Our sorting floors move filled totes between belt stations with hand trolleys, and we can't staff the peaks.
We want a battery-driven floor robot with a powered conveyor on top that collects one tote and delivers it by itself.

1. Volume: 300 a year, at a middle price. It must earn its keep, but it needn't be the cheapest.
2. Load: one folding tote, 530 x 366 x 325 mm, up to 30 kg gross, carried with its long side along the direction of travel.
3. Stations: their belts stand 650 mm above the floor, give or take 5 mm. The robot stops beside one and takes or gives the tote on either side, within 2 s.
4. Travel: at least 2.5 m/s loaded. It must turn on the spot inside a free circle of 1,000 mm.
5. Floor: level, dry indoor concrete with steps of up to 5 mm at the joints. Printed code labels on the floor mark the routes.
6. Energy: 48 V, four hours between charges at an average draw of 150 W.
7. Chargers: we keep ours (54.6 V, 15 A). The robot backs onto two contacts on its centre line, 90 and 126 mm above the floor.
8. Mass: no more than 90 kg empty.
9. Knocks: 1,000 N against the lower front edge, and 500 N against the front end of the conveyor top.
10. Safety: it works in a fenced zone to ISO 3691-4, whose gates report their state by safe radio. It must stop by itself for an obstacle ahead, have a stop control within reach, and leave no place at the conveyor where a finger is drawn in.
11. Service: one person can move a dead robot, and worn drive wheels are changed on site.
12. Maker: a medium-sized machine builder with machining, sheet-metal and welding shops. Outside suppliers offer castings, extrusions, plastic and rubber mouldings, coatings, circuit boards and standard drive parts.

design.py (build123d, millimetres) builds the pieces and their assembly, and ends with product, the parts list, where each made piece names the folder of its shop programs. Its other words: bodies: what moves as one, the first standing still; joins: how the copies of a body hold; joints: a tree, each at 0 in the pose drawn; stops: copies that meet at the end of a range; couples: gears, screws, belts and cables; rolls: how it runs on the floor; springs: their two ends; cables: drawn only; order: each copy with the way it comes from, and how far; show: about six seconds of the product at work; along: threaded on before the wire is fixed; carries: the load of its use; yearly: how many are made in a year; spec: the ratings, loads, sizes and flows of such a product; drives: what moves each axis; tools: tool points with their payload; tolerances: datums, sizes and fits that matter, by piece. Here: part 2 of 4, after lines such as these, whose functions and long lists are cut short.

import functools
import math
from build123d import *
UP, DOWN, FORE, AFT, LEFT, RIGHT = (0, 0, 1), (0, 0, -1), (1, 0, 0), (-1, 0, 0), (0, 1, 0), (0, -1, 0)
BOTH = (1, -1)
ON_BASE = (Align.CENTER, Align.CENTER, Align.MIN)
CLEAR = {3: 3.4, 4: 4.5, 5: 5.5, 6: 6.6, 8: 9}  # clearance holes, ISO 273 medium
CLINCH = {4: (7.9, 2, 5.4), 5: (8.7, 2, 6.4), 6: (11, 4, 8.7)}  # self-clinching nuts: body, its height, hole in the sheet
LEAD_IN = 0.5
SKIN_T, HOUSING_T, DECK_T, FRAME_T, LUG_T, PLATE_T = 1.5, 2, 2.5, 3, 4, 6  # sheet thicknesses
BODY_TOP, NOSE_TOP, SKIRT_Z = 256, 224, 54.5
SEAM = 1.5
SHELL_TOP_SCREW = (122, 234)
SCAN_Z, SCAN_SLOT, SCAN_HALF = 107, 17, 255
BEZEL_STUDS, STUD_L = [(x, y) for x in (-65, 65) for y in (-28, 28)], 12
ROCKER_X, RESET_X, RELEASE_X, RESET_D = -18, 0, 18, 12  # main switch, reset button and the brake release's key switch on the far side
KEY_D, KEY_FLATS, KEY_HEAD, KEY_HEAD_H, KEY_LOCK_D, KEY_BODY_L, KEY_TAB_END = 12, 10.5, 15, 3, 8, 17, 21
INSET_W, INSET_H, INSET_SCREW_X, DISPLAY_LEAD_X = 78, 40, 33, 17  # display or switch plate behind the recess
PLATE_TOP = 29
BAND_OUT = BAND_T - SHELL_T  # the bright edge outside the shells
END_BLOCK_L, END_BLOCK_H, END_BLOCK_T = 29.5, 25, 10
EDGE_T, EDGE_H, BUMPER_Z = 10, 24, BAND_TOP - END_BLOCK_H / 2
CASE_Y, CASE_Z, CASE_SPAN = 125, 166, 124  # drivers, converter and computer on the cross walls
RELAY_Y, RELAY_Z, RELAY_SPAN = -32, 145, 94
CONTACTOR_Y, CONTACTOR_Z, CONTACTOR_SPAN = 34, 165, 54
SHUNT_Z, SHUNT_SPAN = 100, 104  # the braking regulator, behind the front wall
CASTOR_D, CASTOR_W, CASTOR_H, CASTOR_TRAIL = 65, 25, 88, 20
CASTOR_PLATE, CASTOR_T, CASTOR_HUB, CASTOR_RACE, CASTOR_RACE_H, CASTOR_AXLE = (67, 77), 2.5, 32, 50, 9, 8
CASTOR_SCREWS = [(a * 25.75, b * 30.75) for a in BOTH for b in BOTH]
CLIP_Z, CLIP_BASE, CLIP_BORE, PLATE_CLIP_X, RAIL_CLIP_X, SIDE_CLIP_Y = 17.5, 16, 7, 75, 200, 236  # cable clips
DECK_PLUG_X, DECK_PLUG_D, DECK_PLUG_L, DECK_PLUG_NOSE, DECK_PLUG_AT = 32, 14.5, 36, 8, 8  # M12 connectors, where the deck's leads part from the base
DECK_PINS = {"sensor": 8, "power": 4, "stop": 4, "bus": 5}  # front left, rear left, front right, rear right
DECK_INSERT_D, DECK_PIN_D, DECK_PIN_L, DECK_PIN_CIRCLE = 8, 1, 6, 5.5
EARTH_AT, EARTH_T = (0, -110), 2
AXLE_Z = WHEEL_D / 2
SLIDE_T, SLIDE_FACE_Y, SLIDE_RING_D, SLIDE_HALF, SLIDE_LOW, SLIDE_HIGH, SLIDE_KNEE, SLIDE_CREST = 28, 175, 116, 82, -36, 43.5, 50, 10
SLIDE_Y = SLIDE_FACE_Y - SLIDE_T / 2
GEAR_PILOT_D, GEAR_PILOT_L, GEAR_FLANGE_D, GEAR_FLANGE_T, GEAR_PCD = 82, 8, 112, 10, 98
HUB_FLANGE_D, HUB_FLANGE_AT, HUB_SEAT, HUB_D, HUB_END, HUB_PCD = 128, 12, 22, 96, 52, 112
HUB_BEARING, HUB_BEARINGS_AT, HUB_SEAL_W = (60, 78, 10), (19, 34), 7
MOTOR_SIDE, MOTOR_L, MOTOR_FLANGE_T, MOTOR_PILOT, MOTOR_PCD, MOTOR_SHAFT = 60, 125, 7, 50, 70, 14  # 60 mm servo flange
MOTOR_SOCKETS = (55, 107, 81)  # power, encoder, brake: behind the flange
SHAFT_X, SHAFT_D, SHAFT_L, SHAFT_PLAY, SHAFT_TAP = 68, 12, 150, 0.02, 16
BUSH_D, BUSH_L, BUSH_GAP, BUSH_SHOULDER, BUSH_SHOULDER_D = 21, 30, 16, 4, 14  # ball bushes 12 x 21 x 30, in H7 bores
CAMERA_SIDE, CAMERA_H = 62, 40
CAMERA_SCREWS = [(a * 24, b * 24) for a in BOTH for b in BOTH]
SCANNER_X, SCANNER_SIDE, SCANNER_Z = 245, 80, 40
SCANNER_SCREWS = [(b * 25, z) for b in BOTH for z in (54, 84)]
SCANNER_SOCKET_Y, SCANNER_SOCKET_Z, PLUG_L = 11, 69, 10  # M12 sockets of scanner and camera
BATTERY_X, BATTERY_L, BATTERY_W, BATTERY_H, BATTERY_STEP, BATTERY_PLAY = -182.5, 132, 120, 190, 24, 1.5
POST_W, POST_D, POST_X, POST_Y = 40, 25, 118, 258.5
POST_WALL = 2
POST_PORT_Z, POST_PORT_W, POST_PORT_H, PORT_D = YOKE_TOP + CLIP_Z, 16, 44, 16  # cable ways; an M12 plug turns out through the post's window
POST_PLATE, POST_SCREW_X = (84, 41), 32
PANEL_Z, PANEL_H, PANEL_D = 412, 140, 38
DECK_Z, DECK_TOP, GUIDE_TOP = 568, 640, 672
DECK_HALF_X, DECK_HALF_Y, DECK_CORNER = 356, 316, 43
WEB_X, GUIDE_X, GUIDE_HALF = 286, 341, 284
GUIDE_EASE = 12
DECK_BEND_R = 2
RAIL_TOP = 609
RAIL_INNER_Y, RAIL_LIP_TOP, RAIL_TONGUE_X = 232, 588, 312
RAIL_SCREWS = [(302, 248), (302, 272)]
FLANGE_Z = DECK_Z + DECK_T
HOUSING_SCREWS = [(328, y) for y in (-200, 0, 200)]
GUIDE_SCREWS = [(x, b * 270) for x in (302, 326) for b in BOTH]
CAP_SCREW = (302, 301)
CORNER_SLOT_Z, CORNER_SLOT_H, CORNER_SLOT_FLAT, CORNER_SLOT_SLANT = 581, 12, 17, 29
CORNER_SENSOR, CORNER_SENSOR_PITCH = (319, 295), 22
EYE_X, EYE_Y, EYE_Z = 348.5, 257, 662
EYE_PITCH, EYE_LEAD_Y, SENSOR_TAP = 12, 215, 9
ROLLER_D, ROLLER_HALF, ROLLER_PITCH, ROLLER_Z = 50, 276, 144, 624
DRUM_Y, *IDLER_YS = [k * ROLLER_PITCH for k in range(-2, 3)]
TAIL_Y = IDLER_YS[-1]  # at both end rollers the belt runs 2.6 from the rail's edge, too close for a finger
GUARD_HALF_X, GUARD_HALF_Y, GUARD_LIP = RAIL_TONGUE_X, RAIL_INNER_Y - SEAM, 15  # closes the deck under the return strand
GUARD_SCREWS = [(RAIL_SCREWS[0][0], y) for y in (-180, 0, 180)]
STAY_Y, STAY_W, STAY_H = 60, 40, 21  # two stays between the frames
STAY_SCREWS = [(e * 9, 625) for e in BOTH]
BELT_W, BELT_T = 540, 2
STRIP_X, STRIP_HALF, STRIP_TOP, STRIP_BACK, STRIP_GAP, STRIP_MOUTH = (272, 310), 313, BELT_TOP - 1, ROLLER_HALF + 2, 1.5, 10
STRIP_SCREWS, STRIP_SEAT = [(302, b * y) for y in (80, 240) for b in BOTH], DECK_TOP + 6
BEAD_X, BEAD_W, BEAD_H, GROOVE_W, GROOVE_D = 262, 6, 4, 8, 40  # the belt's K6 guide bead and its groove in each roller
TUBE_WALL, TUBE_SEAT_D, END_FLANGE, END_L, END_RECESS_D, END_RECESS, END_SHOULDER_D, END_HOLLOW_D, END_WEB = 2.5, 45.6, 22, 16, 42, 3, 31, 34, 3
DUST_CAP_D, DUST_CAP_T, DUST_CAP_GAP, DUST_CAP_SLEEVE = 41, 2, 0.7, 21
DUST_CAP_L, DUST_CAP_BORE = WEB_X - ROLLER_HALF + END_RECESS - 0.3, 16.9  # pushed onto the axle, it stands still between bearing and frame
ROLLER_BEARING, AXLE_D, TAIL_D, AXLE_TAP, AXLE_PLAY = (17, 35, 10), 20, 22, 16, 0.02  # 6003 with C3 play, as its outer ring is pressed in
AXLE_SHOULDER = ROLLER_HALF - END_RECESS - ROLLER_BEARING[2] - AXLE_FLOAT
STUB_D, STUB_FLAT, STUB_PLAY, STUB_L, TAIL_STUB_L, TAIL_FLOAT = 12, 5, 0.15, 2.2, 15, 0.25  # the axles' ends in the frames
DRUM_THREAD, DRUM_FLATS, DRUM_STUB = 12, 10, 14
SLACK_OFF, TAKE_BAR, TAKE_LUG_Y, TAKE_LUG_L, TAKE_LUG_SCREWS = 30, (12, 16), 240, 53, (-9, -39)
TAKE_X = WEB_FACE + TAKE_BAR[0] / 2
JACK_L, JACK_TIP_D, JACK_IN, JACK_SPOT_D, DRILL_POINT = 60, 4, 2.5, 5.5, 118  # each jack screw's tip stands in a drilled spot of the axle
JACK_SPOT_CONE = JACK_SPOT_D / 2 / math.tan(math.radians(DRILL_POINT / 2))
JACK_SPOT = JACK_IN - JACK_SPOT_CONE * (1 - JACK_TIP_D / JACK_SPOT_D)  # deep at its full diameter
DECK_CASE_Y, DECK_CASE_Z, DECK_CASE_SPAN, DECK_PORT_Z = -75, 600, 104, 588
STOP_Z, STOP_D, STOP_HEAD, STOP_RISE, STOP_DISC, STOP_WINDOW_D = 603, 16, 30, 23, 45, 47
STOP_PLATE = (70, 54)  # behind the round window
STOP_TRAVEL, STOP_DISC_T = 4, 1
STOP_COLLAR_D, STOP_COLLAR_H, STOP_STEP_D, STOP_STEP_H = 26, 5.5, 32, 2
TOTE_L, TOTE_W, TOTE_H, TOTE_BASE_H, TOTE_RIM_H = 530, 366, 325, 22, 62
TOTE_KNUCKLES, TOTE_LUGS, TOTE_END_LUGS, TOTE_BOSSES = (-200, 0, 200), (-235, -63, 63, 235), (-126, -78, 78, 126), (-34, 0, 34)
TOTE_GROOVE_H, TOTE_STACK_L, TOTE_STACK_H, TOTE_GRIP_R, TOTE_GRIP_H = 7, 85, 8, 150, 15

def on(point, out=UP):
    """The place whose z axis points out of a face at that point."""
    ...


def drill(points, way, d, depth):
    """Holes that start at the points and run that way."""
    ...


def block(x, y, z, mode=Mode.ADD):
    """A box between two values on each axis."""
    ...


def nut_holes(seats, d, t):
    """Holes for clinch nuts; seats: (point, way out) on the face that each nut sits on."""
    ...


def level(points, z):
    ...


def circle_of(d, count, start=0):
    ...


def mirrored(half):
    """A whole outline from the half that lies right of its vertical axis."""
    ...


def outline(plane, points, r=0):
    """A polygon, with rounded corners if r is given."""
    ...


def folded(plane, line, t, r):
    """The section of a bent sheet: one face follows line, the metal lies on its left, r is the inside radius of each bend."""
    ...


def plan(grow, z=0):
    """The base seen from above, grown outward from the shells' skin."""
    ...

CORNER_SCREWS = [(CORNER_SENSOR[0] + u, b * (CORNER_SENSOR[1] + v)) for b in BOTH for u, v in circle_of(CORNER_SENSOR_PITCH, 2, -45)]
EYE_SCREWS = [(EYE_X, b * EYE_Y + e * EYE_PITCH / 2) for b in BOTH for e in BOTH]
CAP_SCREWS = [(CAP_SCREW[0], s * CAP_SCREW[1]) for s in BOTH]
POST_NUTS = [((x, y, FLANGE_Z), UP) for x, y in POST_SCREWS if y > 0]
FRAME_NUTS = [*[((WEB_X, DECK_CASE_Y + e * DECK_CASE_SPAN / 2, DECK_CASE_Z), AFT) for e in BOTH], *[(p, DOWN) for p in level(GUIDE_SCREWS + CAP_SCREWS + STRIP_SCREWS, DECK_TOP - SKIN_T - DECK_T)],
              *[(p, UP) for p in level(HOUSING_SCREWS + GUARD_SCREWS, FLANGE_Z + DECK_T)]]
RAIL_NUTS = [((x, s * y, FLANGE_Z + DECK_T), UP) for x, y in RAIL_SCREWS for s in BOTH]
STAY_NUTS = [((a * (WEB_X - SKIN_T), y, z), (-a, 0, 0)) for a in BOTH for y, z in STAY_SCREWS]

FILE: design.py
def make_post_plate():
    with BuildPart() as plate:
        with BuildSketch():
            RectangleRounded(*POST_PLATE, 6)
            SlotOverall(28, 19, mode=Mode.SUBTRACT)
            with Locations(*[(e * POST_SCREW_X, 0) for e in BOTH]):
                Circle(CLEAR[6] / 2, mode=Mode.SUBTRACT)
        extrude(amount=PLATE_T)
    return plate.part


def make_panel():
    x, z = PANEL_D / 2, PANEL_H / 2
    with BuildPart() as panel:
        extrude(folded(Plane.XZ, [(-x, -z), (x, -z), (x, z), (-x, z)], SKIN_T, SKIN_T), amount=POST_Y - POST_D / 2, both=True)
        drill([(SHELL_TOP_SCREW[0] - POST_X, s * SHELL_TOP_SCREW[1], z) for s in BOTH], DOWN, 9, PANEL_H)  # the driver's way to the shell screws
    return panel.part


# ================================================================ deck
DIAGONAL = DECK_HALF_X + DECK_HALF_Y - DECK_CORNER  # x + y on the corner faces


def make_deck_rail():
    line = [(RAIL_INNER_Y, RAIL_LIP_TOP), (RAIL_INNER_Y, DECK_Z), (DECK_HALF_Y, DECK_Z), (DECK_HALF_Y, RAIL_TOP)]
    with BuildPart() as rail:
        extrude(folded(Plane.YZ, line, DECK_T, DECK_BEND_R), amount=WEB_X - 1, both=True)
        block((-RAIL_TONGUE_X, RAIL_TONGUE_X), (RAIL_SCREWS[0][1] - 9, RAIL_SCREWS[1][1] + 9), (DECK_Z, FLANGE_Z))  # tongues under the frames
        drill([(a * x, y, DECK_Z) for a in BOTH for x, y in RAIL_SCREWS], UP, CLEAR[5], DECK_T)
        for s in BOTH:  # ears that close the slits beside the belt from outside
            block((s * STRIP_BACK, s * (WEB_X - 1)), (DECK_HALF_Y - DECK_T, DECK_HALF_Y), (RAIL_TOP - DECK_T, DECK_TOP))
        nut_holes(POST_NUTS, 6, DECK_T)
        drill([(a * POST_X, POST_Y, DECK_Z) for a in BOTH], UP, PORT_D, DECK_T)
    return rail.part


def make_front_frame():
    top, end, reach, inner = DECK_TOP - SKIN_T, DECK_HALF_Y - 3, DECK_HALF_X - HOUSING_T - 0.5, DIAGONAL - 4  # its top flange backs the housing's free edge
    with BuildPart() as frame:
        extrude(folded(Plane.XZ, [(reach, top), (WEB_X, top), (WEB_X, FLANGE_Z), (GUIDE_X - 3, FLANGE_Z)], DECK_T, DECK_BEND_R), amount=end, both=True)
        half = [(end, WEB_X), (end, inner - end), (inner - reach, reach)]
        extrude(outline(Plane.XY.offset(DECK_Z), [(x, y) for y, x in mirrored(half)]), amount=GUIDE_TOP - DECK_Z, dir=UP, mode=Mode.INTERSECT)
        with BuildSketch(Plane.XY.offset(top)):
            with Locations(*[(reach, s * EYE_LEAD_Y) for s in BOTH]):
                RectangleRounded(30, 22, 5)
            with Locations((reach, DRUM_Y)):  # room for a socket on the drum motor's nut
                RectangleRounded(2 * (reach - WEB_X - 8), 12, 3)
        extrude(amount=-DECK_T, mode=Mode.SUBTRACT)
        with BuildSketch(Plane.YZ.offset(WEB_X)):
            with Locations((DRUM_Y, ROLLER_Z)):  # the drum motor's axle with its flats
                Circle(DRUM_THREAD / 2 + 0.15)
                Rectangle(2 * DRUM_THREAD, DRUM_FLATS + 0.25, mode=Mode.INTERSECT)
            with Locations((TAIL_Y - SLACK_OFF / 2, ROLLER_Z)):  # slackened right off, the belt's bead lifts out of its grooves
                SlotCenterToCenter(SLACK_OFF, STUB_D + 2 * STUB_PLAY)
            with Locations(*[(y, ROLLER_Z) for y in IDLER_YS[:-1]]):  # D-holes, which hold the axles while their screws turn
                Circle(STUB_D / 2 + STUB_PLAY)
                with Locations((0, STUB_FLAT + STUB_PLAY)):
                    Rectangle(STUB_D, STUB_FLAT, align=(Align.CENTER, Align.MIN), mode=Mode.SUBTRACT)
            with Locations(*[(s * POST_Y, DECK_PORT_Z) for s in BOTH]):
                Circle(PORT_D / 2)
            with Locations((72, DECK_CASE_Z), (DRUM_Y + 84, DECK_CASE_Z), (176, DECK_CASE_Z)):
                SlotOverall(64, 26)
        extrude(amount=DECK_T, mode=Mode.SUBTRACT)
        drill([(WEB_X, TAKE_LUG_Y, ROLLER_Z + z) for z in TAKE_LUG_SCREWS], FORE, CLEAR[5], DECK_T)
        drill([(WEB_X, s * STAY_Y + y, z) for s in BOTH for y, z in STAY_SCREWS], FORE, CLEAR[4], DECK_T)
        nut_holes(FRAME_NUTS, 4, DECK_T)
        nut_holes(RAIL_NUTS, 5, DECK_T)
        drill(level(EYE_SCREWS, top), DOWN, CLEAR[3], DECK_T)
        drill(level(CORNER_SCREWS, FLANGE_Z), UP, CLEAR[3], DECK_T)
    return frame.part


def make_rear_frame():
    with BuildPart() as frame:
        add(make_front_frame())
        mirror(about=Plane.YZ, mode=Mode.REPLACE)
    return frame.part


def make_deck_stay():
    top, bend = DECK_TOP - SKIN_T, 2 * SKIN_T
    arch = lambda half: [(half, top - STAY_H), (half, top), (-half, top), (-half, top - STAY_H)]
    with BuildPart() as stay:
        extrude(folded(Plane.YZ, arch(STAY_W / 2), SKIN_T, SKIN_T), amount=WEB_X - 2 * bend, both=True)
        extrude(folded(Plane.XZ, arch(WEB_X), SKIN_T, SKIN_T), amount=STAY_W / 2 - bend - SKIN_T, both=True)  # end tabs
        nut_holes(STAY_NUTS, 4, SKIN_T)
    return stay.part


def make_belt_guard():
    low, tongue = FLANGE_Z - SKIN_T, GUARD_HALF_Y - 3 * SKIN_T
    line = [(-GUARD_HALF_Y, low + GUARD_LIP), (-GUARD_HALF_Y, low), (GUARD_HALF_Y, low), (GUARD_HALF_Y, low + GUARD_LIP)]
    with BuildPart() as guard:
        extrude(folded(Plane.YZ, line, SKIN_T, SKIN_T), amount=WEB_X - SEAM, both=True)
        block((-GUARD_HALF_X, GUARD_HALF_X), (-tongue, tongue), (low, FLANGE_Z))  # tongues under the frames
        drill([(a * x, y, low) for a in BOTH for x, y in GUARD_SCREWS], UP, CLEAR[5], SKIN_T)
    return guard.part


def make_rear_housing():
    low, short, flat, fold = FLANGE_Z - HOUSING_T, DECK_HALF_X - DECK_CORNER, DECK_HALF_Y - DECK_CORNER, 3 * HOUSING_T
    line = [(WEB_X, -DECK_HALF_Y), (short, -DECK_HALF_Y), (DECK_HALF_X, -flat), (DECK_HALF_X, flat), (short, DECK_HALF_Y), (WEB_X, DECK_HALF_Y)]
    with BuildPart() as housing:
        extrude(folded(Plane.XY.offset(low), line, HOUSING_T, HOUSING_T), amount=DECK_TOP - low, dir=UP)
        block((DECK_HALF_X - 3, DECK_HALF_X + 1), (2 - flat, flat - 2), (low, low + fold), Mode.SUBTRACT)  # leaves a relief at each end of the fold
        foot = [(HOUSING_SCREWS[0][0] - 10, low), (DECK_HALF_X, low), (DECK_HALF_X, low + fold)]
        extrude(folded(Plane.XZ, foot, HOUSING_T, HOUSING_T), amount=flat - 2 - HOUSING_T, both=True)
        drill(level(HOUSING_SCREWS, low), UP, CLEAR[5], HOUSING_T)
        drill([(DECK_HALF_X, 0, STOP_Z)], AFT, STOP_WINDOW_D, HOUSING_T)
    return housing.part


def make_front_housing():
    with BuildPart() as housing:
        add(make_rear_housing())
        for s in BOTH:  # the sensor slots run round the corners
            corner = (DECK_HALF_X - DECK_CORNER, s * DECK_HALF_Y, CORNER_SLOT_Z)
            for along, out, length in ((AFT, (0, s, 0), CORNER_SLOT_FLAT), ((1, -s, 0), (1, s, 0), CORNER_SLOT_SLANT)):
                with BuildSketch(Plane(origin=corner, x_dir=along, z_dir=out)):
                    SlotOverall(2 * length, CORNER_SLOT_H)
                    split(bisect_by=Plane.YZ)
                extrude(amount=2 * HOUSING_T, both=True, mode=Mode.SUBTRACT)
    return housing.part


def make_stop_plate():
    with BuildPart() as plate:
        with BuildSketch():
            RectangleRounded(*STOP_PLATE, 4)
            Circle(STOP_D / 2 + 0.1, mode=Mode.SUBTRACT)  # the 16.2 panel hole of IEC 60947-5-1
        extrude(amount=-HOUSING_T)
    return plate.part


def make_guide():
    bend = 2 * SKIN_T
    line = [(DECK_HALF_X, GUIDE_TOP), (GUIDE_X, GUIDE_TOP), (GUIDE_X, DECK_TOP), (WEB_X, DECK_TOP)]
    with BuildPart() as guide:
        extrude(folded(Plane.XZ, line, SKIN_T, SKIN_T), amount=GUIDE_HALF, both=True)
        half = [(GUIDE_HALF, WEB_X), (GUIDE_HALF, GUIDE_X + bend), (GUIDE_HALF - GUIDE_EASE, DECK_HALF_X)]
        extrude(outline(Plane.XY.offset(DECK_Z), [(x, y) for y, x in mirrored(half)]), amount=GUIDE_TOP - DECK_Z, dir=UP, mode=Mode.INTERSECT)
        with BuildSketch(Plane.YZ.offset(GUIDE_X)):
            with Locations(*[(s * EYE_Y, EYE_Z) for s in BOTH]):
                SlotOverall(18, 5)
        extrude(amount=SKIN_T, mode=Mode.SUBTRACT)
        drill(level(GUIDE_SCREWS + STRIP_SCREWS, DECK_TOP), DOWN, CLEAR[4], SKIN_T)
    return guide.part


def make_guide_face():  # closes the ridge, which is too narrow to fold in one piece
    low, knee, ease = DECK_TOP + 0.3, GUIDE_HALF - GUIDE_EASE, GUIDE_EASE - SKIN_T
    line = [(DECK_HALF_X - ease, -knee - ease), (DECK_HALF_X, -knee), (DECK_HALF_X, knee), (DECK_HALF_X - ease, knee + ease)]
    with BuildPart() as face:
        extrude(folded(Plane.XY.offset(low), line, SKIN_T, SKIN_T), amount=GUIDE_TOP - SKIN_T - low, dir=UP)
    return face.part


def make_corner_cap():
    x, y = CAP_SCREW
    near, far, slant = GUIDE_HALF + 0.5, DECK_HALF_Y - HOUSING_T - 0.4, DIAGONAL - 3.5
    with BuildPart() as cap:
        extrude(outline(Plane.XY, [(WEB_X - x, near - y), (slant - near - x, near - y), (slant - far - x, far - y), (WEB_X - x, far - y)], 1), amount=SKIN_T / 2, both=True)
        Hole(CLEAR[4] / 2)
    return cap.part


def make_edge_strip():
    near, far = STRIP_X
    high = STRIP_TOP - DECK_TOP
    half = [(STRIP_HALF, DECK_TOP), (STRIP_HALF, DECK_TOP + 1), (TAIL_Y, STRIP_TOP)]  # ramps at both ends, for totes from a lower belt
    with BuildPart() as strip:
        extrude(outline(Plane.YZ.offset(near), mirrored(half)), amount=far - near, dir=FORE)
        with BuildSketch(Plane.YZ.offset(near)):
            with Locations(*[(y, ROLLER_Z) for y in (DRUM_Y, *IDLER_YS)]):
                Circle(ROLLER_D / 2 + STRIP_GAP)
                Rectangle(2 * STRIP_MOUTH, 2 * ROLLER_D)
            with Locations(*[(s * (TAIL_Y - STRIP_MOUTH + ROLLER_D), ROLLER_Z) for s in BOTH]):  # open outward at the end rollers
                Rectangle(2 * ROLLER_D, 2 * ROLLER_D)
        extrude(amount=STRIP_BACK - near, mode=Mode.SUBTRACT)
        drill(level(STRIP_SCREWS, DECK_TOP), UP, CLEAR[4], high)
        drill(level(STRIP_SCREWS, STRIP_SEAT), UP, 9, high)
        drill(level([p for p in GUIDE_SCREWS + CAP_SCREWS if p[0] < far], DECK_TOP), UP, 9, high)  # room for the heads of the guide's screws
    return strip.part


def make_roller_tube():
    half = ROLLER_HALF - END_FLANGE
    with BuildPart() as tube:
        Cylinder(ROLLER_D / 2, 2 * half)
        Hole(ROLLER_D / 2 - TUBE_WALL)
        for s in BOTH:  # seats for the ends
            drill([(0, 0, s * half)], (0, 0, -s), TUBE_SEAT_D, END_L + 2)
    return tube.part


END_SPIGOT, END_BORE = TUBE_SEAT_D - 0.06, ROLLER_BEARING[1] - 0.02  # bonded in the tube with retaining compound; N7 for the bearing's turning outer ring, which shoulder and dust cap shut in
END_SEAT, END_LENGTH = END_RECESS + ROLLER_BEARING[2], END_FLANGE + END_L
END_SECTION = [(END_RECESS_D / 2, 0), (ROLLER_D / 2 - LEAD_IN, 0), (ROLLER_D / 2, -LEAD_IN), (ROLLER_D / 2, -END_FLANGE), (END_SPIGOT / 2, -END_FLANGE), (END_SPIGOT / 2, LEAD_IN - END_LENGTH),
               (END_SPIGOT / 2 - LEAD_IN, -END_LENGTH), (END_HOLLOW_D / 2, -END_LENGTH), (END_HOLLOW_D / 2, -END_SEAT - END_WEB), (END_SHOULDER_D / 2, -END_SEAT - END_WEB), (END_SHOULDER_D / 2, -END_SEAT),
               (END_BORE / 2, -END_SEAT), (END_BORE / 2, -END_RECESS - LEAD_IN), (END_BORE / 2 + LEAD_IN, -END_RECESS), (END_RECESS_D / 2, -END_RECESS)]


def bead_groove(z):
    with BuildPart() as groove:
        with BuildSketch(Plane.XY.offset(z)):
            Circle(ROLLER_D)
            Circle(GROOVE_D / 2, mode=Mode.SUBTRACT)
        extrude(amount=GROOVE_W / 2, both=True)
    return groove.part


def make_roller_end():
    with BuildPart() as end:
        revolve(outline(Plane.XZ, END_SECTION), Axis.Z)
        add(bead_groove(BEAD_X - ROLLER_HALF), mode=Mode.SUBTRACT)
    return end.part


def make_dust_cap():
    with BuildPart() as cap:
        Cylinder(DUST_CAP_SLEEVE / 2, DUST_CAP_L, align=ON_BASE)
        with Locations((0, 0, DUST_CAP_GAP)):
            Cylinder(DUST_CAP_D / 2, DUST_CAP_T, align=ON_BASE)
        Hole(DUST_CAP_BORE / 2)
    return cap.part


def stepped_axle(d, journal_end, stub_end):
    """A bar with a bearing journal and a stub at each end."""
    journal, stub = (ROLLER_BEARING[0] - AXLE_PLAY) / 2, STUB_D / 2
    half = [(d / 2, AXLE_SHOULDER), (journal, AXLE_SHOULDER), (journal, journal_end - LEAD_IN), (journal - LEAD_IN, journal_end), (stub, journal_end), (stub, stub_end - LEAD_IN),
            (stub - LEAD_IN, stub_end), (0, stub_end)]
    with BuildPart() as axle:
        revolve(outline(Plane.XZ, [*half, *[(r, -z) for r, z in reversed(half)]]), Axis.Z)
    return axle.part


def make_roller_axle():
    end = WEB_X + STUB_L
    with BuildPart() as axle:
        add(stepped_axle(AXLE_D, WEB_X, end))
        for s in BOTH:
            block((STUB_FLAT, STUB_D), (-STUB_D, STUB_D), (s * WEB_X, s * end), Mode.SUBTRACT)
            drill([(0, 0, s * end)], (0, 0, -s), 6, AXLE_TAP)
            drill([(0, 0, s * end)], (0, 0, -s), 5, AXLE_TAP + 4)
    return axle.part


def make_tail_axle():
    with BuildPart() as axle:
        add(stepped_axle(TAIL_D, WEB_X - TAIL_FLOAT, WEB_X + TAIL_STUB_L))
        drill([(0, -STUB_D / 2, s * TAKE_X) for s in BOTH], LEFT, JACK_SPOT_D, JACK_SPOT)
        with Locations(*[on((0, JACK_SPOT - STUB_D / 2, s * TAKE_X), LEFT) for s in BOTH]):
            Cone(JACK_SPOT_D / 2, 0, JACK_SPOT_CONE, align=ON_BASE, mode=Mode.SUBTRACT)
    return axle.part


def make_take_up_lug():
    t, w = TAKE_BAR
    with BuildPart() as lug:
        block((-t / 2, t / 2), (-w / 2, w / 2), (w / 2 - TAKE_LUG_L, w / 2))
        drill([(0, -w / 2, 0)], LEFT, 5, w)
        drill([(-t / 2, 0, z) for z in TAKE_LUG_SCREWS], FORE, 5, t)
    return lug.part


# ================================================================ standard parts
HEADS = {"ISO4762": {3: (5.5, 3), 4: (7, 4), 5: (8.5, 5), 6: (10, 6), 8: (13, 8)}, "ISO7380": {3: (5.7, 1.65), 4: (7.6, 2.2), 5: (9.5, 2.75), 6: (10.5, 3.3), 8: (14, 4.4)}}
KEYS = {"ISO4762": {3: 2.5, 4: 3, 5: 4, 6: 5, 8: 6}, "ISO7380": {3: 2, 4: 2.5, 5: 3, 6: 4, 8: 5}}
SCREWS = {  # all with a nylon locking patch; liquid thread lock would crack the ABS
    "Castor screw": ("ISO7380", 6, 12), "Gearbox screw": ("ISO4762", 5, 35), "Motor screw": ("ISO4762", 5, 16), "Wheel screw": ("ISO4762", 6, 20),
    "Earthing screw": ("ISO7380", 6, 8), "Shaft screw": ("ISO7380", 6, 20), "Drive screw": ("ISO4762", 6, 25), "Foot screw": ("ISO4762", 6, 10), "Scanner screw": ("ISO7380", 5, 10), "Charge plate screw": ("ISO7380", 4, 16),
    "Contact screw": ("ISO4762", 5, 16), "Case screw": ("ISO7380", 4, 8), "Camera screw": ("ISO7380", 4, 8), "Tray screw": ("ISO7380", 4, 8),
    "Board screw": ("ISO7380", 3, 6), "Strap screw": ("ISO7380", 4, 6), "End block screw": ("ISO7380", 4, 14),
    "Post foot screw": ("ISO4762", 6, 12), "Post head screw": ("ISO4762", 6, 16), "Axle screw": ("ISO4762", 6, 16), "Stay screw": ("ISO7380", 4, 8),
    "Lug screw": ("ISO7380", 5, 12), "Rail screw": ("ISO7380", 5, 8), "Sensor screw": ("ISO7380", 3, 10),
    "Housing screw": ("ISO7380", 4, 8), "Guard screw": ("ISO7380", 4, 8), "Guide screw": ("ISO7380", 4, 6), "Edge strip screw": ("ISO7380", 4, 12), "Shell screw": ("ISO7380", 4, 10), "Cover screw": ("ISO7380", 4, 8),
}


@functools.cache
def socket_screw(standard, d, length):
    across, high = HEADS[standard][d]
    with BuildPart() as piece:
        with BuildSketch(Plane.XZ):
            with BuildLine():
                if standard == "ISO7380":
                    Polyline((0.3 * across, high), (0, high), (0, -length), (0.39 * d, -length), (d / 2, 0.11 * d - length), (d / 2, 0), (across / 2, 0), (across / 2, 0.15 * high))
                    RadiusArc((across / 2, 0.15 * high), (0.3 * across, high), -0.5 * across)
                else:
                    Polyline((0, high), (0, -length), (0.39 * d, -length), (d / 2, 0.11 * d - length), (d / 2, 0), (across / 2, 0), (across / 2, 0.9 * high), (across / 2 - 0.1 * high, high), close=True)
            make_face()
        revolve(axis=Axis.Z)
        with BuildSketch(Plane.XY.offset(high)):
            RegularPolygon(KEYS[standard][d] / 2, 6, major_radius=False)
        extrude(amount=-0.55 * high, mode=Mode.SUBTRACT)
    return piece.part


def screw(name):
    return socket_screw(*SCREWS[name])


def make_band_screw():  # ISO 10642 M4 x 10
    with BuildPart() as piece:
        revolve(outline(Plane.XZ, [(0, 0), (0, -10), (1.6, -10), (2, -9.6), (2, -2.48), (4.48, 0)]), Axis.Z)
        with BuildSketch():
            RegularPolygon(1.25, 6, major_radius=False)
        extrude(amount=-1.6, mode=Mode.SUBTRACT)
    return piece.part


def make_inset_screw():  # tapping screw 2.9 x 9.5
    with BuildPart() as piece:
        revolve(outline(Plane.XZ, [(0, 2.2), (0, -9.5), (0.6, -9.5), (1.45, -8.3), (1.45, 0), (2.8, 0), (2.8, 1.2), (1.8, 2.2)]), Axis.Z)
    return piece.part


def nut(d, flats, high, collar=0):
    with BuildPart() as piece:
        with BuildSketch():
            RegularPolygon(flats / 2, 6, major_radius=False)
        extrude(amount=high)
        cut = 0.06 * flats
        revolve(outline(Plane.XZ, [(0, 0), (flats / 2, 0), (0.6 * flats, cut), (0.6 * flats, high - cut), (flats / 2, high), (0, high)]), Axis.Z, mode=Mode.INTERSECT)
        if collar:
            with Locations((0, 0, high)):
                Cone(0.47 * flats, 0.4 * flats, collar, align=ON_BASE)
        Hole(d / 2)
    return piece.part


def make_jack_screw():  # ISO 4017 M5
    with BuildPart() as piece:
        with BuildSketch():
            RegularPolygon(4, 6, major_radius=False)
        extrude(amount=3.5)
        revolve(outline(Plane.XZ, [(0, 0), (0, -JACK_L), (JACK_TIP_D / 2, -JACK_L), (2.5, 0.5 - JACK_L), (2.5, 0)]), Axis.Z)
    return piece.part


def ring(bore, outside, high, z=0):
    with BuildPart() as piece:
        with Locations((0, 0, z)):
            Cylinder(outside / 2, high, align=ON_BASE)
        drill([(0, 0, z)], UP, bore, high)
    return piece.part


def pin(d, length, z=0):
    with BuildPart() as piece:
        with Locations((0, 0, z)):
            Cylinder(d / 2, length, align=ON_BASE)
        chamfer(piece.edges().filter_by(GeomType.CIRCLE), LEAD_IN)
    return piece.part


def bearing_rings(size, split):
    bore, outside, wide = size
    with BuildPart() as outer:
        Cylinder(outside / 2, wide, align=ON_BASE)
        Hole(split / 2 + 0.05)
        for z, way in ((0, UP), (wide, DOWN)):
            drill([(0, 0, z)], way, outside - (split - bore), 0.3)
    return ring(bore, split, wide), outer.part


@functools.cache
def clinch_nut(d):
    body, high, shank = CLINCH[d]
    with BuildPart() as piece:
        Cylinder(body / 2, high, align=ON_BASE)
        with Locations((0, 0, -0.9)):
            Cylinder(shank / 2, 0.9, align=ON_BASE)
        Hole(d / 2)
    return piece.part


def make_bezel_stud():  # self-clinching, M4, flush head
    with BuildPart() as stud:
        Cylinder(4 / 2, STUD_L, align=ON_BASE)
        chamfer(stud.edges().group_by(Axis.Z)[-1], 0.45)
    return stud.part


@functools.cache
def cable_clip(bore):
    with BuildPart() as clip:
        Box(CLIP_BASE, CLIP_BASE, 1.5, align=ON_BASE)
        Box(6, 4, CLIP_Z, align=ON_BASE)
        with Locations(on((0, 0, CLIP_Z), FORE)):
            Cylinder(bore / 2 + 1.2, 6)
            Cylinder(bore / 2, 6, mode=Mode.SUBTRACT)
        block((-3, 3), (-0.4 * bore, 0.4 * bore), (CLIP_Z, CLIP_Z + bore), Mode.SUBTRACT)
    return clip.part


def make_ball_bush():
    with BuildPart() as bush:
        Cylinder(BUSH_D / 2, BUSH_L, align=ON_BASE)
        chamfer(bush.edges().filter_by(GeomType.CIRCLE), 0.4)
        for z, way in ((0, UP), (BUSH_L, DOWN)):  # the seals lie a little inside the sleeve
            drill([(0, 0, z)], way, 17.4, 0.6)
        Hole(SHAFT_D / 2 + 0.02)
    return bush.part


def connector_half(way):
    """A moulded M12 cable connector, its coupling face on z = 0."""
    r = DECK_PLUG_D / 2
    with BuildPart() as half:
        revolve(outline(Plane.XZ, [(0, 0), (r, 0), (r, way * (DECK_PLUG_L - 10)), (4, way * DECK_PLUG_L), (0, way * DECK_PLUG_L)]), Axis.Z)
    return half.part


def deck_plug(kind):
    with BuildPart() as plug:
        add(connector_half(1))
        Cylinder(12 / 2, 2 * DECK_PLUG_NOSE)
        drill([(0, 0, 0)], DOWN, DECK_INSERT_D + 0.2, DECK_PLUG_NOSE)
        with PolarLocations(DECK_PIN_CIRCLE / 2, DECK_PINS[kind]):
            Cylinder(DECK_PIN_D / 2, 2 * DECK_PIN_L)
    return plug.part


def deck_coupling(kind):
    with BuildPart() as socket:
        add(connector_half(-1))
        drill([(0, 0, 0)], DOWN, 12, DECK_PLUG_NOSE + 2)
        with Locations(on((0, 0, -0.5), DOWN)):
            Cylinder(DECK_INSERT_D / 2, DECK_PLUG_NOSE + 2, align=ON_BASE)
        drill(level(circle_of(DECK_PIN_CIRCLE, DECK_PINS[kind]), 0), DOWN, DECK_PIN_D, DECK_PIN_L + 1)
    return socket.part


def make_window_edging():
    lip, wall = 1, 1.2
    with BuildPart() as edging:
        for z, thick, grow in ((0, wall, lip), (-POST_WALL, POST_WALL, 0), (-POST_WALL - wall, wall, lip)):
            with BuildSketch(Plane.XY.offset(z)):
                SlotOverall(POST_PORT_H + 2 * grow, POST_PORT_W + 2 * grow)
                SlotOverall(POST_PORT_H - 2 * wall, POST_PORT_W - 2 * wall, mode=Mode.SUBTRACT)
            extrude(amount=thick)
    return edging.part


def grommet(hole, panel):
    r, wall = hole / 2, 2
    lip = r + 0.07 * hole
    section = [(r - wall, wall), (lip, wall), (lip, 0), (r, 0), (r, -panel), (lip, -panel), (r, -panel - wall), (r - wall, -panel - wall)]
    with BuildPart() as piece:
        revolve(outline(Plane.XZ, section), Axis.Z)
    return piece.part


def make_cable_lug():
    with BuildPart() as lug:
        Cylinder(5, 1, align=ON_BASE)
        block((-2.5, 2.5), (0, 9), (0, 1))
        with Locations(on((0, 8, 3), LEFT)):
            Cylinder(3, 8, align=ON_BASE)
        drill([(0, 0, 0)], UP, 5.3, 1)
    return lug.part


# ================================================================ bought units
def make_castor_plate():
    crown = CASTOR_T + CASTOR_RACE_H + CASTOR_T
    with BuildPart() as plate:
        with BuildSketch():
            RectangleRounded(*CASTOR_PLATE, 6)
            with Locations(*CASTOR_SCREWS):
                Circle(CLEAR[6] / 2, mode=Mode.SUBTRACT)
        extrude(amount=-CASTOR_T)
        with Locations(on((0, 0, -CASTOR_T), DOWN)):  # upper race and king pin
            Cone(0.36 * CASTOR_RACE, 0.46 * CASTOR_RACE, 0.45 * CASTOR_RACE_H, align=ON_BASE)
            Cylinder(5, crown - CASTOR_T + 0.3, align=ON_BASE)
        with Locations(on((0, 0, -crown - 0.2), DOWN)):
            Cone(7.4, 4.8, 2.4, align=ON_BASE)
    return plate.part


CASTOR_AXLE_AT = (-CASTOR_TRAIL, 0, CASTOR_D / 2 - CASTOR_H)


def make_castor_fork():
    top, side = -CASTOR_T - CASTOR_RACE_H, CASTOR_HUB / 2 + CASTOR_T
    x, _, z = CASTOR_AXLE_AT
    with BuildPart() as fork:
        extrude(folded(Plane.YZ, [(side, -CASTOR_H), (side, top), (-side, top), (-side, -CASTOR_H)], CASTOR_T, 1.5 * CASTOR_T), amount=CASTOR_D, both=True)
        cheek = [(CASTOR_RACE / 2, top + 1), (-CASTOR_RACE / 2, top + 1), (x - 11, z), (x - 7, z - 10), (x + 6, z - 10), (CASTOR_RACE / 2, top - CASTOR_RACE_H)]
        extrude(outline(Plane.XZ, cheek), amount=CASTOR_D, both=True, mode=Mode.INTERSECT)
        with Locations((0, 0, top)):  # lower race
            Cone(CASTOR_RACE / 2, 0.46 * CASTOR_RACE, 0.5 * CASTOR_RACE_H, align=ON_BASE)
            Cylinder(5.1, 3 * CASTOR_RACE_H, mode=Mode.SUBTRACT)
        with Locations(on(CASTOR_AXLE_AT, LEFT)):
            Cylinder(CASTOR_AXLE / 2, 2 * side)
        for s in BOTH:
            with BuildSketch(Plane(origin=(x, s * side, z), z_dir=(0, s, 0))):
                RegularPolygon(6.5, 6, major_radius=False)
            extrude(amount=5)
    return fork.part


def make_castor_wheel():
    with BuildPart() as wheel:
        with Locations(on(CASTOR_AXLE_AT, LEFT)):
            Cylinder(CASTOR_D / 2, CASTOR_W)
        fillet(wheel.edges().filter_by(GeomType.CIRCLE), 4)
        for s in BOTH:
            drill([Vector(CASTOR_AXLE_AT) + (0, s * CASTOR_W / 2, 0)], (0, -s, 0), 0.66 * CASTOR_D, 7)
        with Locations(on(CASTOR_AXLE_AT, LEFT)):
            Cylinder(9, CASTOR_HUB - 0.4)
            Cylinder(CASTOR_AXLE / 2 + 0.1, 2 * CASTOR_HUB, mode=Mode.SUBTRACT)
    return wheel.part


SPINDLE_END = HUB_BEARINGS_AT[1] + HUB_BEARING[2]
HUB_FLOOR = HUB_END - 4


def make_gearbox_carrier():
    spindle = HUB_BEARING[0] / 2
    section = [(MOTOR_PILOT / 2 + 0.02, -GEAR_PILOT_L), (GEAR_PILOT_D / 2 - 0.5, -GEAR_PILOT_L), (GEAR_PILOT_D / 2 - 0.02, 0.5 - GEAR_PILOT_L), (GEAR_PILOT_D / 2 - 0.02, 0), (GEAR_FLANGE_D / 2, 0),
               (GEAR_FLANGE_D / 2, GEAR_FLANGE_T), (spindle, GEAR_FLANGE_T), (spindle, SPINDLE_END), (spindle + 2, SPINDLE_END), (spindle + 2, HUB_FLOOR - 1), (5.1, HUB_FLOOR - 1),
               (5.1, 26.2), (12.2, 26.2), (12.2, 3.8 - GEAR_PILOT_L), (MOTOR_PILOT / 2 + 0.02, 3.8 - GEAR_PILOT_L)]
    with BuildPart() as carrier:
        revolve(outline(Plane.XZ, section), Axis.Z)
        drill(level(circle_of(GEAR_PCD, 6), 0), UP, 5, GEAR_FLANGE_T)
        drill(level(circle_of(MOTOR_PCD, 4, 45), -GEAR_PILOT_L), UP, 5, 13)
    return carrier.part


def make_gearbox_hub():
    bore = HUB_BEARING[1] / 2
    section = [(bore, HUB_FLANGE_AT), (HUB_FLANGE_D / 2, HUB_FLANGE_AT), (HUB_FLANGE_D / 2, HUB_SEAT), (HUB_D / 2 - 0.02, HUB_SEAT), (HUB_D / 2 - 0.02, HUB_END - 1.5), (HUB_D / 2 - 1.5, HUB_END),
               (0, HUB_END), (0, HUB_FLOOR), (bore - 2, HUB_FLOOR), (bore - 2, SPINDLE_END), (bore, SPINDLE_END), (bore, HUB_BEARINGS_AT[1]), (bore - 2, HUB_BEARINGS_AT[1]),
               (bore - 2, HUB_BEARINGS_AT[0] + HUB_BEARING[2]), (bore, HUB_BEARINGS_AT[0] + HUB_BEARING[2])]
    with BuildPart() as hub:
        revolve(outline(Plane.XZ, section), Axis.Z)
        drill(level(circle_of(HUB_PCD, 8), HUB_FLANGE_AT), UP, 6, HUB_SEAT - HUB_FLANGE_AT)
    return hub.part


def make_gearbox_sun():
    with BuildPart() as sun:
        with Locations((0, 0, -4)):
            Cylinder(12, 30, align=ON_BASE)  # keyed sleeve for the motor's shaft
            Cylinder(5, HUB_FLOOR + 3.5, align=ON_BASE)
        drill([(0, 0, -4)], UP, MOTOR_SHAFT, 26)
        block((0, 9.3), (-2.5, 2.5), (-4, 22), Mode.SUBTRACT)
    return sun.part

def make_wheel_motor():
    with BuildPart() as motor:
        with BuildSketch():
            Rectangle(MOTOR_SIDE, MOTOR_SIDE)
            Circle(40, mode=Mode.INTERSECT)
        extrude(amount=-MOTOR_L)
        drill(level(circle_of(MOTOR_PCD, 4, 45), -MOTOR_FLANGE_T), DOWN, 13, MOTOR_L)
        drill(level(circle_of(MOTOR_PCD, 4, 45), 0), DOWN, CLEAR[5], MOTOR_FLANGE_T)
        Cylinder(MOTOR_PILOT / 2, 3, align=ON_BASE)
        for z in (-68, -98):  # joints of stator, brake and encoder housings
            with BuildSketch(Plane.XY.offset(z)):
                Rectangle(2 * MOTOR_SIDE, 2 * MOTOR_SIDE)
                Rectangle(MOTOR_SIDE - 2, MOTOR_SIDE - 2, mode=Mode.SUBTRACT)
            extrude(amount=1, mode=Mode.SUBTRACT)
        for z in MOTOR_SOCKETS:
            block((MOTOR_SIDE / 2, MOTOR_SIDE / 2 + 12), (-10, 10), (-z - 8, -z + 8))
        drill([(0, 0, 3)], DOWN, MOTOR_SHAFT + 0.1, 62)
        drill([(0, 0, -10)], DOWN, 32.4, 50)
    return motor.part


def make_motor_shaft():
    with BuildPart() as shaft:
        with Locations((0, 0, -12)):
            Cylinder(MOTOR_SHAFT / 2, 42, align=ON_BASE)
        with Locations((0, 0, -59.9)):
            Cylinder(16, 49.8, align=ON_BASE)  # rotor
        block((0, 9), (-2.5, 2.5), (7, 27))  # key 5 x 5
    return shaft.part


def make_drum_axle():
    with BuildPart() as axle:
        Cylinder(DRUM_THREAD / 2, 2 * (WEB_X + DRUM_STUB))
        Box(DRUM_FLATS, 2 * DRUM_THREAD, 2 * (WEB_X + DRUM_STUB), mode=Mode.INTERSECT)
        Cylinder(7.5, 2 * WEB_X)
        Cylinder(22, 2 * (ROLLER_HALF - 20))  # stator, planetary gearing and Hall sensors
        drill([(0, 0, -WEB_X - DRUM_STUB)], UP, 6.5, 40)
    return axle.part


def make_drum_shell():
    half = [(7.55, ROLLER_HALF - END_RECESS), (END_RECESS_D / 2, ROLLER_HALF - END_RECESS), (END_RECESS_D / 2, ROLLER_HALF), (ROLLER_D / 2, ROLLER_HALF)]
    inside = [(22.5, ROLLER_HALF - 19.9), (7.55, ROLLER_HALF - 19.9)]
    with BuildPart() as shell:
        revolve(outline(Plane.XZ, [*half, *[(r, -z) for r, z in reversed(inside + half)], *inside]), Axis.Z)
        add(bead_groove(BEAD_X), mode=Mode.SUBTRACT)
    return shell.part


def make_belt():
    span = TAIL_Y - DRUM_Y
    with BuildPart() as belt:
        with BuildSketch(Plane.YZ):
            SlotCenterToCenter(span, ROLLER_D + 2 * BELT_T)
            SlotCenterToCenter(span, ROLLER_D, mode=Mode.SUBTRACT)
        extrude(amount=BELT_W / 2, both=True)
        with BuildSketch(Plane.YZ.offset(BEAD_X)):
            SlotCenterToCenter(span, ROLLER_D + BELT_T)
            SlotCenterToCenter(span, ROLLER_D - 2 * BEAD_H, mode=Mode.SUBTRACT)
        extrude(amount=BEAD_W / 2, both=True)
    return belt.part


def make_earthing_strap():
    drop = PLATE_TOP - PLATE_T
    with BuildPart() as strap:
        extrude(folded(Plane.XZ, [(10, 0), (-12, 0), (-44, EARTH_T - drop), (-64, EARTH_T - drop)], EARTH_T, 8), amount=8, both=True)
        drill([(0, 0, 0)], DOWN, CLEAR[6], EARTH_T)
    return strap.part


def make_bumper_edge():
    with BuildPart() as edge:
        extrude(plan(BAND_OUT + EDGE_T, BUMPER_Z - EDGE_H / 2 - 1), amount=EDGE_H)
        fillet(edge.faces().filter_by(Axis.Z).edges(), 3.5)
        extrude(plan(BAND_OUT), amount=BODY_TOP, mode=Mode.SUBTRACT)
        split(bisect_by=Plane.YZ.offset(END_BLOCK_L + 0.5))
    return edge.part


def eared_case(length, width, depth, span, sockets, fins=0):
    """A case on a plate with two screw holes; sockets: (x, side) on its long faces."""
    with BuildPart() as case:
        with BuildSketch():
            RectangleRounded(span + 10, width, 3)
            with Locations(*[(s * span / 2, 0) for s in BOTH]):
                Circle(CLEAR[4] / 2, mode=Mode.SUBTRACT)
        extrude(amount=3)
        with BuildSketch():
            RectangleRounded(length, width, 3)
        extrude(amount=depth)
        for k in range(fins):
            x = (k - (fins - 1) / 2) * length / (fins + 1)
            block((x - 2.5, x + 2.5), (-width, width), (depth - 5, depth), Mode.SUBTRACT)
        for x, side in sockets:
            block((x - 8, x + 8), (side * width / 2, side * (width / 2 + SOCKET_H)), (SOCKET_Z - 5, SOCKET_Z + 4))
    return case.part


SOCKET_H, SOCKET_Z, SOCKET_X, MOTOR_SOCKET_X, CASE_W = 5, 19, 38, 9, 72
RELAY_L, RELAY_ROWS, CONTACTOR_R, CONTACTOR_H, STUD_Y = 80, (SOCKET_Z, 39), 20, 44, 9
SHUNT_DEPTH, SHUNT_SOCKET = 24, 25
DECK_CASE_L, DECK_CASE_W, DECK_SOCKET_Z, DECK_SOCKET_PITCH, M8_SOCKET_L = 84, 36, 14, 13, 3
HUB_PORTS = [(1, 1), (1, 0), (1, -1), (-1, 1), (-1, -1)]  # end and row: left eye, trunk, left corner, right eye, right corner
TERMINAL_L, TERMINAL_NOSE = 12, 7
TERMINALS = {"feed": (2, 1, 5.08, 15), "motor": (4, 2, 3.5, 15), "bus": (4, 1, 2.5, 9), "sensor": (2, 1, 2.5, 9)}  # poles in a row, rows, pitch, height
DRIVER_PORTS = [("feed", 1, 0), ("motor", -1, 0), ("bus", -1, -1), ("sensor", 1, 1), ("sensor", -1, 1)]  # plug, end and row


def make_wheel_driver():
    return eared_case(110, CASE_W, 30, CASE_SPAN, [(a * SOCKET_X, 1) for a in BOTH] + [(a * x, -1) for a in BOTH for x in (MOTOR_SOCKET_X, SOCKET_X)], fins=9)


def make_converter():
    return eared_case(110, CASE_W, 28, CASE_SPAN, [(a * SOCKET_X, 1) for a in BOTH], fins=11)


def make_computer():
    with BuildPart() as computer:
        add(eared_case(110, CASE_W, 30, CASE_SPAN, [(-SOCKET_X, s) for s in BOTH] + [(SOCKET_X, 1)]))
        with Locations(on((0, CASE_W / 2, SOCKET_Z), LEFT)):
            Cylinder(4, 42, align=ON_BASE)  # stub antenna, under the plastic shell
    return computer.part


def make_safety_relay():
    with BuildPart() as relay:
        add(eared_case(RELAY_L - 10, 44, 50, RELAY_SPAN, []))
        for z in RELAY_ROWS:  # plug-in terminals
            block((-RELAY_L / 2, RELAY_L / 2), (-20, 20), (z - 7, z + 7))
    return relay.part


def make_braking_regulator():
    with BuildPart() as regulator:
        add(eared_case(SHUNT_SPAN - 14, 44, SHUNT_DEPTH, SHUNT_SPAN, [], fins=4))
        block((SHUNT_SOCKET - 5, SHUNT_SOCKET + 5), (-8, 8), (SHUNT_DEPTH - 6, SHUNT_DEPTH + SOCKET_H))
    return regulator.part


def make_contactor():
    with BuildPart() as contactor:
        add(eared_case(40, 40, 8, CONTACTOR_SPAN, []))
        Cylinder(CONTACTOR_R, CONTACTOR_H, align=ON_BASE)
        for s in BOTH:
            with Locations((0, s * STUD_Y, CONTACTOR_H)):
                Cylinder(4, 6, align=ON_BASE)
    return contactor.part


def case_port(end, row):
    """A place on an end of a case in the deck, whose x axis points away from the case's plate."""
    return Plane(origin=(end * DECK_CASE_L / 2, row * DECK_SOCKET_PITCH, DECK_SOCKET_Z), x_dir=UP, z_dir=(end, 0, 0)).location


def terminal_nose(kind):
    """The part of a terminal plug that goes into its header; a cut corner keys it."""
    poles, _, pitch, high = TERMINALS[kind]
    x, y = poles * pitch / 2, high / 2 - 1.5
    with BuildPart() as nose:
        extrude(outline(Plane.XY, [(-x, -y), (x, -y), (x, y - 1.5), (x - 1.5, y), (-x, y)]), amount=TERMINAL_NOSE, dir=DOWN)
    return nose.part


def terminal_plug(kind):
    poles, rows, pitch, high = TERMINALS[kind]
    with BuildPart() as plug:
        Box(poles * pitch + 0.6, high, TERMINAL_L, align=ON_BASE)
        add(terminal_nose(kind))
        with Locations((0, 0, TERMINAL_L)):
            with GridLocations(pitch, high / 3, poles, rows):
                Hole(0.35 * pitch, TERMINAL_L / 2)
    return plug.part


def make_roller_driver():
    with BuildPart() as driver:
        add(eared_case(DECK_CASE_L, DECK_CASE_W, 26, DECK_CASE_SPAN, [], fins=5))
        for kind, end, row in DRIVER_PORTS:  # its x axis points right
            add(case_port(-end, row) * terminal_nose(kind), mode=Mode.SUBTRACT)
    return driver.part


def make_sensor_hub():
    with BuildPart() as hub:
        add(eared_case(DECK_CASE_L, DECK_CASE_W, 22, DECK_CASE_SPAN, []))
        with Locations(*[case_port(*port) for port in HUB_PORTS]):
            Cylinder(4, 2 * M8_SOCKET_L)
    return hub.part


def make_scanner():
    high = SCAN_Z - SCANNER_Z
    with BuildPart() as scanner:
        with BuildSketch():
            RectangleRounded(SCANNER_SIDE, SCANNER_SIDE, 8)
        extrude(amount=high - 11)
        with Locations((0, 0, high - 11)):
            Cone(30, 35, 26, align=ON_BASE)  # optical window
        with Locations((0, 0, high + 15)):
            Cylinder(36, 12, align=ON_BASE)
        with Locations(*[on((-SCANNER_SIDE / 2, s * SCANNER_SOCKET_Y, SCANNER_SOCKET_Z - SCANNER_Z), AFT) for s in BOTH]):
            Cylinder(6, PLUG_L, align=ON_BASE)
        drill([(-SCANNER_SIDE / 2, y, z - SCANNER_Z) for y, z in SCANNER_SCREWS], FORE, 5, 8)
    return scanner.part


def make_code_camera():
    with BuildPart() as camera:
        with BuildSketch():
            RectangleRounded(CAMERA_SIDE, CAMERA_SIDE, 5)
        extrude(amount=-CAMERA_H)
        with Locations(on((0, 0, -CAMERA_H), DOWN)):
            Cylinder(29, 10, align=ON_BASE)  # ring light
        drill([(0, 0, -CAMERA_H - 10)], UP, 26, 6)
        with Locations(on((-CAMERA_SIDE / 2, 0, -CAMERA_H / 2), AFT)):
            Cylinder(6, PLUG_L, align=ON_BASE)
        drill(level(CAMERA_SCREWS, 0), DOWN, 4, 8)
    return camera.part


BATTERY_SOCKETS, CHARGE_SOCKET_Z = [(48, 46), (48, -31)], 156


def make_battery():
    with BuildPart() as battery:
        with BuildSketch():
            RectangleRounded(BATTERY_L, BATTERY_W, 6)
        extrude(amount=BATTERY_H)
        block((BATTERY_L / 2 - 34, BATTERY_L), (-BATTERY_W, BATTERY_W), (BATTERY_H - BATTERY_STEP, BATTERY_H), Mode.SUBTRACT)
        for x, y in BATTERY_SOCKETS:  # discharge, data
            block((x - 8, x + 8), (y - 10, y + 10), (0, BATTERY_H - BATTERY_STEP + SOCKET_H))
        block((-BATTERY_L / 2 - 14, 0), (-40, 40), (CHARGE_SOCKET_Z, CHARGE_SOCKET_Z + 20))
    return battery.part


def make_display():
    with BuildPart() as display:
        with BuildSketch():
            RectangleRounded(INSET_W, INSET_H, 3)
            with Locations(*[(a * INSET_SCREW_X, 0) for a in BOTH]):
                Circle(CLEAR[3] / 2, mode=Mode.SUBTRACT)
        extrude(amount=-SKIN_T)
        block((-28, 28), (-17, 17), (-9, 0))
    return display.part


TAB_END = 17


def make_rocker_switch():
    with BuildPart() as switch:
        Box(21, 15, 2, align=ON_BASE)
        block((-9.5, 9.5), (-6.35, 6.35), (-11, 0))
        extrude(outline(Plane.XZ, [(-8.3, 2), (8.3, 2), (8.3, 5), (0, 3), (-8.3, 3)]), amount=5, both=True)
        for s in BOTH:
            block((s * 3.1, s * 3.9), (-2.4, 2.4), (-TAB_END, -11))
            extrude(outline(Plane.XZ, [(s * 9.5, -SKIN_T), (s * 10.1, -SKIN_T), (s * 9.5, -7)]), amount=3, both=True)  # snap wedge
    return switch.part


def make_release_switch():
    with BuildPart() as switch:
        with BuildSketch():
            Circle(KEY_D / 2)
            Rectangle(KEY_FLATS, 2 * KEY_D, mode=Mode.INTERSECT)
        extrude(amount=-KEY_BODY_L)
        Cylinder(KEY_HEAD / 2, KEY_HEAD_H, align=ON_BASE)
        chamfer(switch.edges().group_by(Axis.Z)[-1], 1)
        drill([(0, 0, KEY_HEAD_H)], DOWN, KEY_LOCK_D + 0.1, KEY_BODY_L - 2)
        for a in BOTH:  # two tabs for each channel
            for b in BOTH:
                block((a * 1.5, a * 2.1), (b * 1, b * 3), (-KEY_TAB_END, -KEY_BODY_L))
    return switch.part


def make_release_lock():
    with BuildPart() as lock:
        with Locations(on((0, 0, KEY_HEAD_H), DOWN)):
            Cylinder(KEY_LOCK_D / 2, KEY_BODY_L - 2, align=ON_BASE)
        block((-0.8, 0.8), (-2.8, 2.8), (-9, KEY_HEAD_H), Mode.SUBTRACT)  # keyway
    return lock.part


def make_reset_button():
    with BuildPart() as button:
        revolve(outline(Plane.XZ, [(0, 1.8), (4.5, 1.8), (4.5, 1.5), (6.7, 1.5), (7.5, 0.7), (7.5, 0), (RESET_D / 2, 0), (RESET_D / 2, -9), (5, -9), (5, -13), (0, -13)]), Axis.Z)
        for s in BOTH:
            block((s * 2.2, s * 2.8), (-1.1, 1.1), (-TAB_END, -13))
    return button.part


def make_photo_eye():
    with BuildPart() as eye:
        Box(10, 20, EYE_Z + 5 - DECK_TOP + SKIN_T, align=ON_BASE)
        with Locations(on((-5, 0, EYE_Z - DECK_TOP + SKIN_T), AFT)):
            Cylinder(2.2, 0.7, align=ON_BASE)  # lens
        drill([(0, e * EYE_PITCH / 2, 0) for e in BOTH], UP, 3, SENSOR_TAP)
    return eye.part


def make_corner_sensor():
    with BuildPart() as sensor:
        Box(32, 14, 18, align=ON_BASE)
        drill([(e * CORNER_SENSOR_PITCH / 2, 0, 0) for e in BOTH], UP, 3, SENSOR_TAP)
    return sensor.part


STOP_PANEL = HOUSING_T + STOP_DISC_T


def make_stop_body():
    with BuildPart() as body:
        Cylinder(STOP_COLLAR_D / 2, STOP_COLLAR_H, align=ON_BASE)
        fillet(body.edges().group_by(Axis.Z)[-1], 1.2)
        Cylinder(STOP_STEP_D / 2, STOP_STEP_H, align=ON_BASE)
        with Locations((0, 0, -9.5)):
            Cylinder(STOP_D / 2, 9.5, align=ON_BASE)
        drill([(0, 0, STOP_COLLAR_H)], DOWN, 13.2, STOP_COLLAR_H + STOP_TRAVEL + 0.5)
    return body.part


def make_stop_head():
    with BuildPart() as head:
        with Locations((0, 0, STOP_RISE - 13)):
            Cylinder(STOP_HEAD / 2, 13, align=ON_BASE)
        fillet(head.edges().group_by(Axis.Z)[-1], 4)
        fillet(head.edges().group_by(Axis.Z)[0], 1)
        with Locations((0, 0, -0.5)):
            Cylinder(6.5, STOP_RISE - 11, align=ON_BASE)
    return head.part


def make_stop_contacts():
    with BuildPart() as contacts:
        block((-10, 10), (-10, 10), (-9.5, -28))
        for a in BOTH:
            for b in BOTH:
                block((a * 3, a * 5.8), (b * 6.4, b * 6.9), (-28, -34))
    return contacts.part


# ================================================================ the tote: a folding box that the robot carries
def make_tote_base():
    with BuildPart() as base:
        with BuildSketch():
            RectangleRounded(TOTE_L, TOTE_W, 14)
        extrude(amount=TOTE_BASE_H)
        fillet(base.edges().group_by(Axis.Z)[0], 4)
        with BuildSketch(Plane.XY.offset(5)):
            RectangleRounded(TOTE_L - 24, TOTE_W - 24, 6)
        extrude(amount=TOTE_BASE_H, mode=Mode.SUBTRACT)
        for s in BOTH:  # strap grooves
            block((s * 108, s * 162), (-TOTE_W, TOTE_W), (0, 3.5), Mode.SUBTRACT)
            for b in BOTH:
                block((s * 108, s * 162), (b * (TOTE_W / 2 - 10), b * TOTE_W), (0, TOTE_GROOVE_H), Mode.SUBTRACT)
            block((s * (TOTE_L / 2 - 10), s * TOTE_L), (-42, 42), (0, TOTE_GROOVE_H), Mode.SUBTRACT)
    return base.part


def make_tote_walls():
    x, y, top = TOTE_L / 2 - 3, TOTE_W / 2 - 3, TOTE_H - TOTE_RIM_H
    hinge = (TOTE_BASE_H + top) / 2 + 4
    with BuildPart() as walls:
        with BuildSketch(Plane.XY.offset(TOTE_BASE_H)):
            RectangleRounded(2 * x, 2 * y, 12)
            RectangleRounded(2 * x - 18, 2 * y - 18, 4, mode=Mode.SUBTRACT)
        extrude(amount=top - TOTE_BASE_H)
        for s in BOTH:
            for low, high in ((TOTE_BASE_H + 5, hinge - 12), (hinge + 12, top - 3)):  # the two leaves of each long wall
                with BuildSketch(Plane.XZ.offset(s * y)):
                    with Locations((0, (low + high) / 2)):
                        RectangleRounded(2 * x - 30, high - low, 8)
                extrude(amount=5, both=True, mode=Mode.SUBTRACT)
            for a in BOTH:  # gaps between the hinge's knuckles
                for near, far in ((20, 90), (110, 180)):
                    block((a * near, a * far), (s * (y - 4), s * TOTE_W), (hinge - 4, hinge + 4), Mode.SUBTRACT)
            with Locations(*[on((at, s * (y - 3), hinge + 7), FORE) for at in TOTE_KNUCKLES]):
                Cylinder(5.5, 32)
            with Locations(*[on((at, s * (y - 6), TOTE_BASE_H + 14), (0, s, 0)) for at in TOTE_BOSSES]):  # bosses over the base's hinges
                Cylinder(6, 4, align=ON_BASE)
            with BuildSketch(Plane.YZ.offset(s * x)):  # end flaps
                with Locations((0, hinge - 10)):
                    RectangleRounded(200, 170, 12)
                with Locations(*[(b * 135, hinge - 4) for b in BOTH]):
                    RectangleRounded(36, top - TOTE_BASE_H - 14, 4)
            extrude(amount=5, both=True, mode=Mode.SUBTRACT)
    return walls.part


def make_tote_rim():
    x, y, low = TOTE_L / 2, TOTE_W / 2, TOTE_H - TOTE_RIM_H
    with BuildPart() as rim:
        with BuildSketch(Plane.XY.offset(low)):
            RectangleRounded(TOTE_L, TOTE_W, 14)
            RectangleRounded(TOTE_L - 30, TOTE_W - 26, 6, mode=Mode.SUBTRACT)
        extrude(amount=TOTE_RIM_H)
        for s in BOTH:
            with BuildSketch(Plane.XZ.offset(s * y)):  # corner pockets
                with Locations(*[(a * (x - 42), low + TOTE_RIM_H / 2) for a in BOTH]):
                    RectangleRounded(50, 42, 3)
            extrude(amount=8, both=True, mode=Mode.SUBTRACT)
            with BuildSketch(Plane.YZ.offset(s * x)):  # arched grip, and two latch windows
                with Locations((0, low + TOTE_GRIP_H - TOTE_GRIP_R)):
                    Circle(TOTE_GRIP_R)
                with Locations(*[(b * 27, TOTE_H - 18) for b in BOTH]):
                    RectangleRounded(50, 22, 3)
            extrude(amount=10, both=True, mode=Mode.SUBTRACT)
            for at in TOTE_LUGS:  # lugs that the walls hang on
                block((at - 7, at + 7), (s * (y - 17), s * (y - 12.5)), (low - 5, low + 12))
            for at in TOTE_END_LUGS:
                block((s * (x - 19), s * (x - 14.5)), (at - 5, at + 5), (low + 26, low + 42))
        with BuildSketch(Plane.XY.offset(TOTE_H)):  # stacking pockets in the corners
            RectangleRounded(TOTE_L - 8, TOTE_W - 8, 10)
            Rectangle(TOTE_L - 2 * TOTE_STACK_L, TOTE_W, mode=Mode.SUBTRACT)
            Rectangle(TOTE_L, TOTE_W - 2 * TOTE_STACK_L, mode=Mode.SUBTRACT)
        extrude(amount=-TOTE_STACK_H, mode=Mode.SUBTRACT)
    return rim.part


# ================================================================ places
HALVES = [Rot(0, 0, 0), Rot(0, 0, 180)]  # front and rear, or left and right
DRIVES = [Plane(origin=(0, s * SLIDE_FACE_Y, AXLE_Z), x_dir=FORE, z_dir=(0, s, 0)).location for s in BOTH]
MOTORS = [drive * Pos(0, 0, -GEAR_PILOT_L) for drive in DRIVES]
SLIDES = [half * Pos(0, SLIDE_Y, 0) for half in HALVES]
SHAFTS = [slide * Pos(a * SHAFT_X, 0, 0) for slide in SLIDES for a in BOTH]
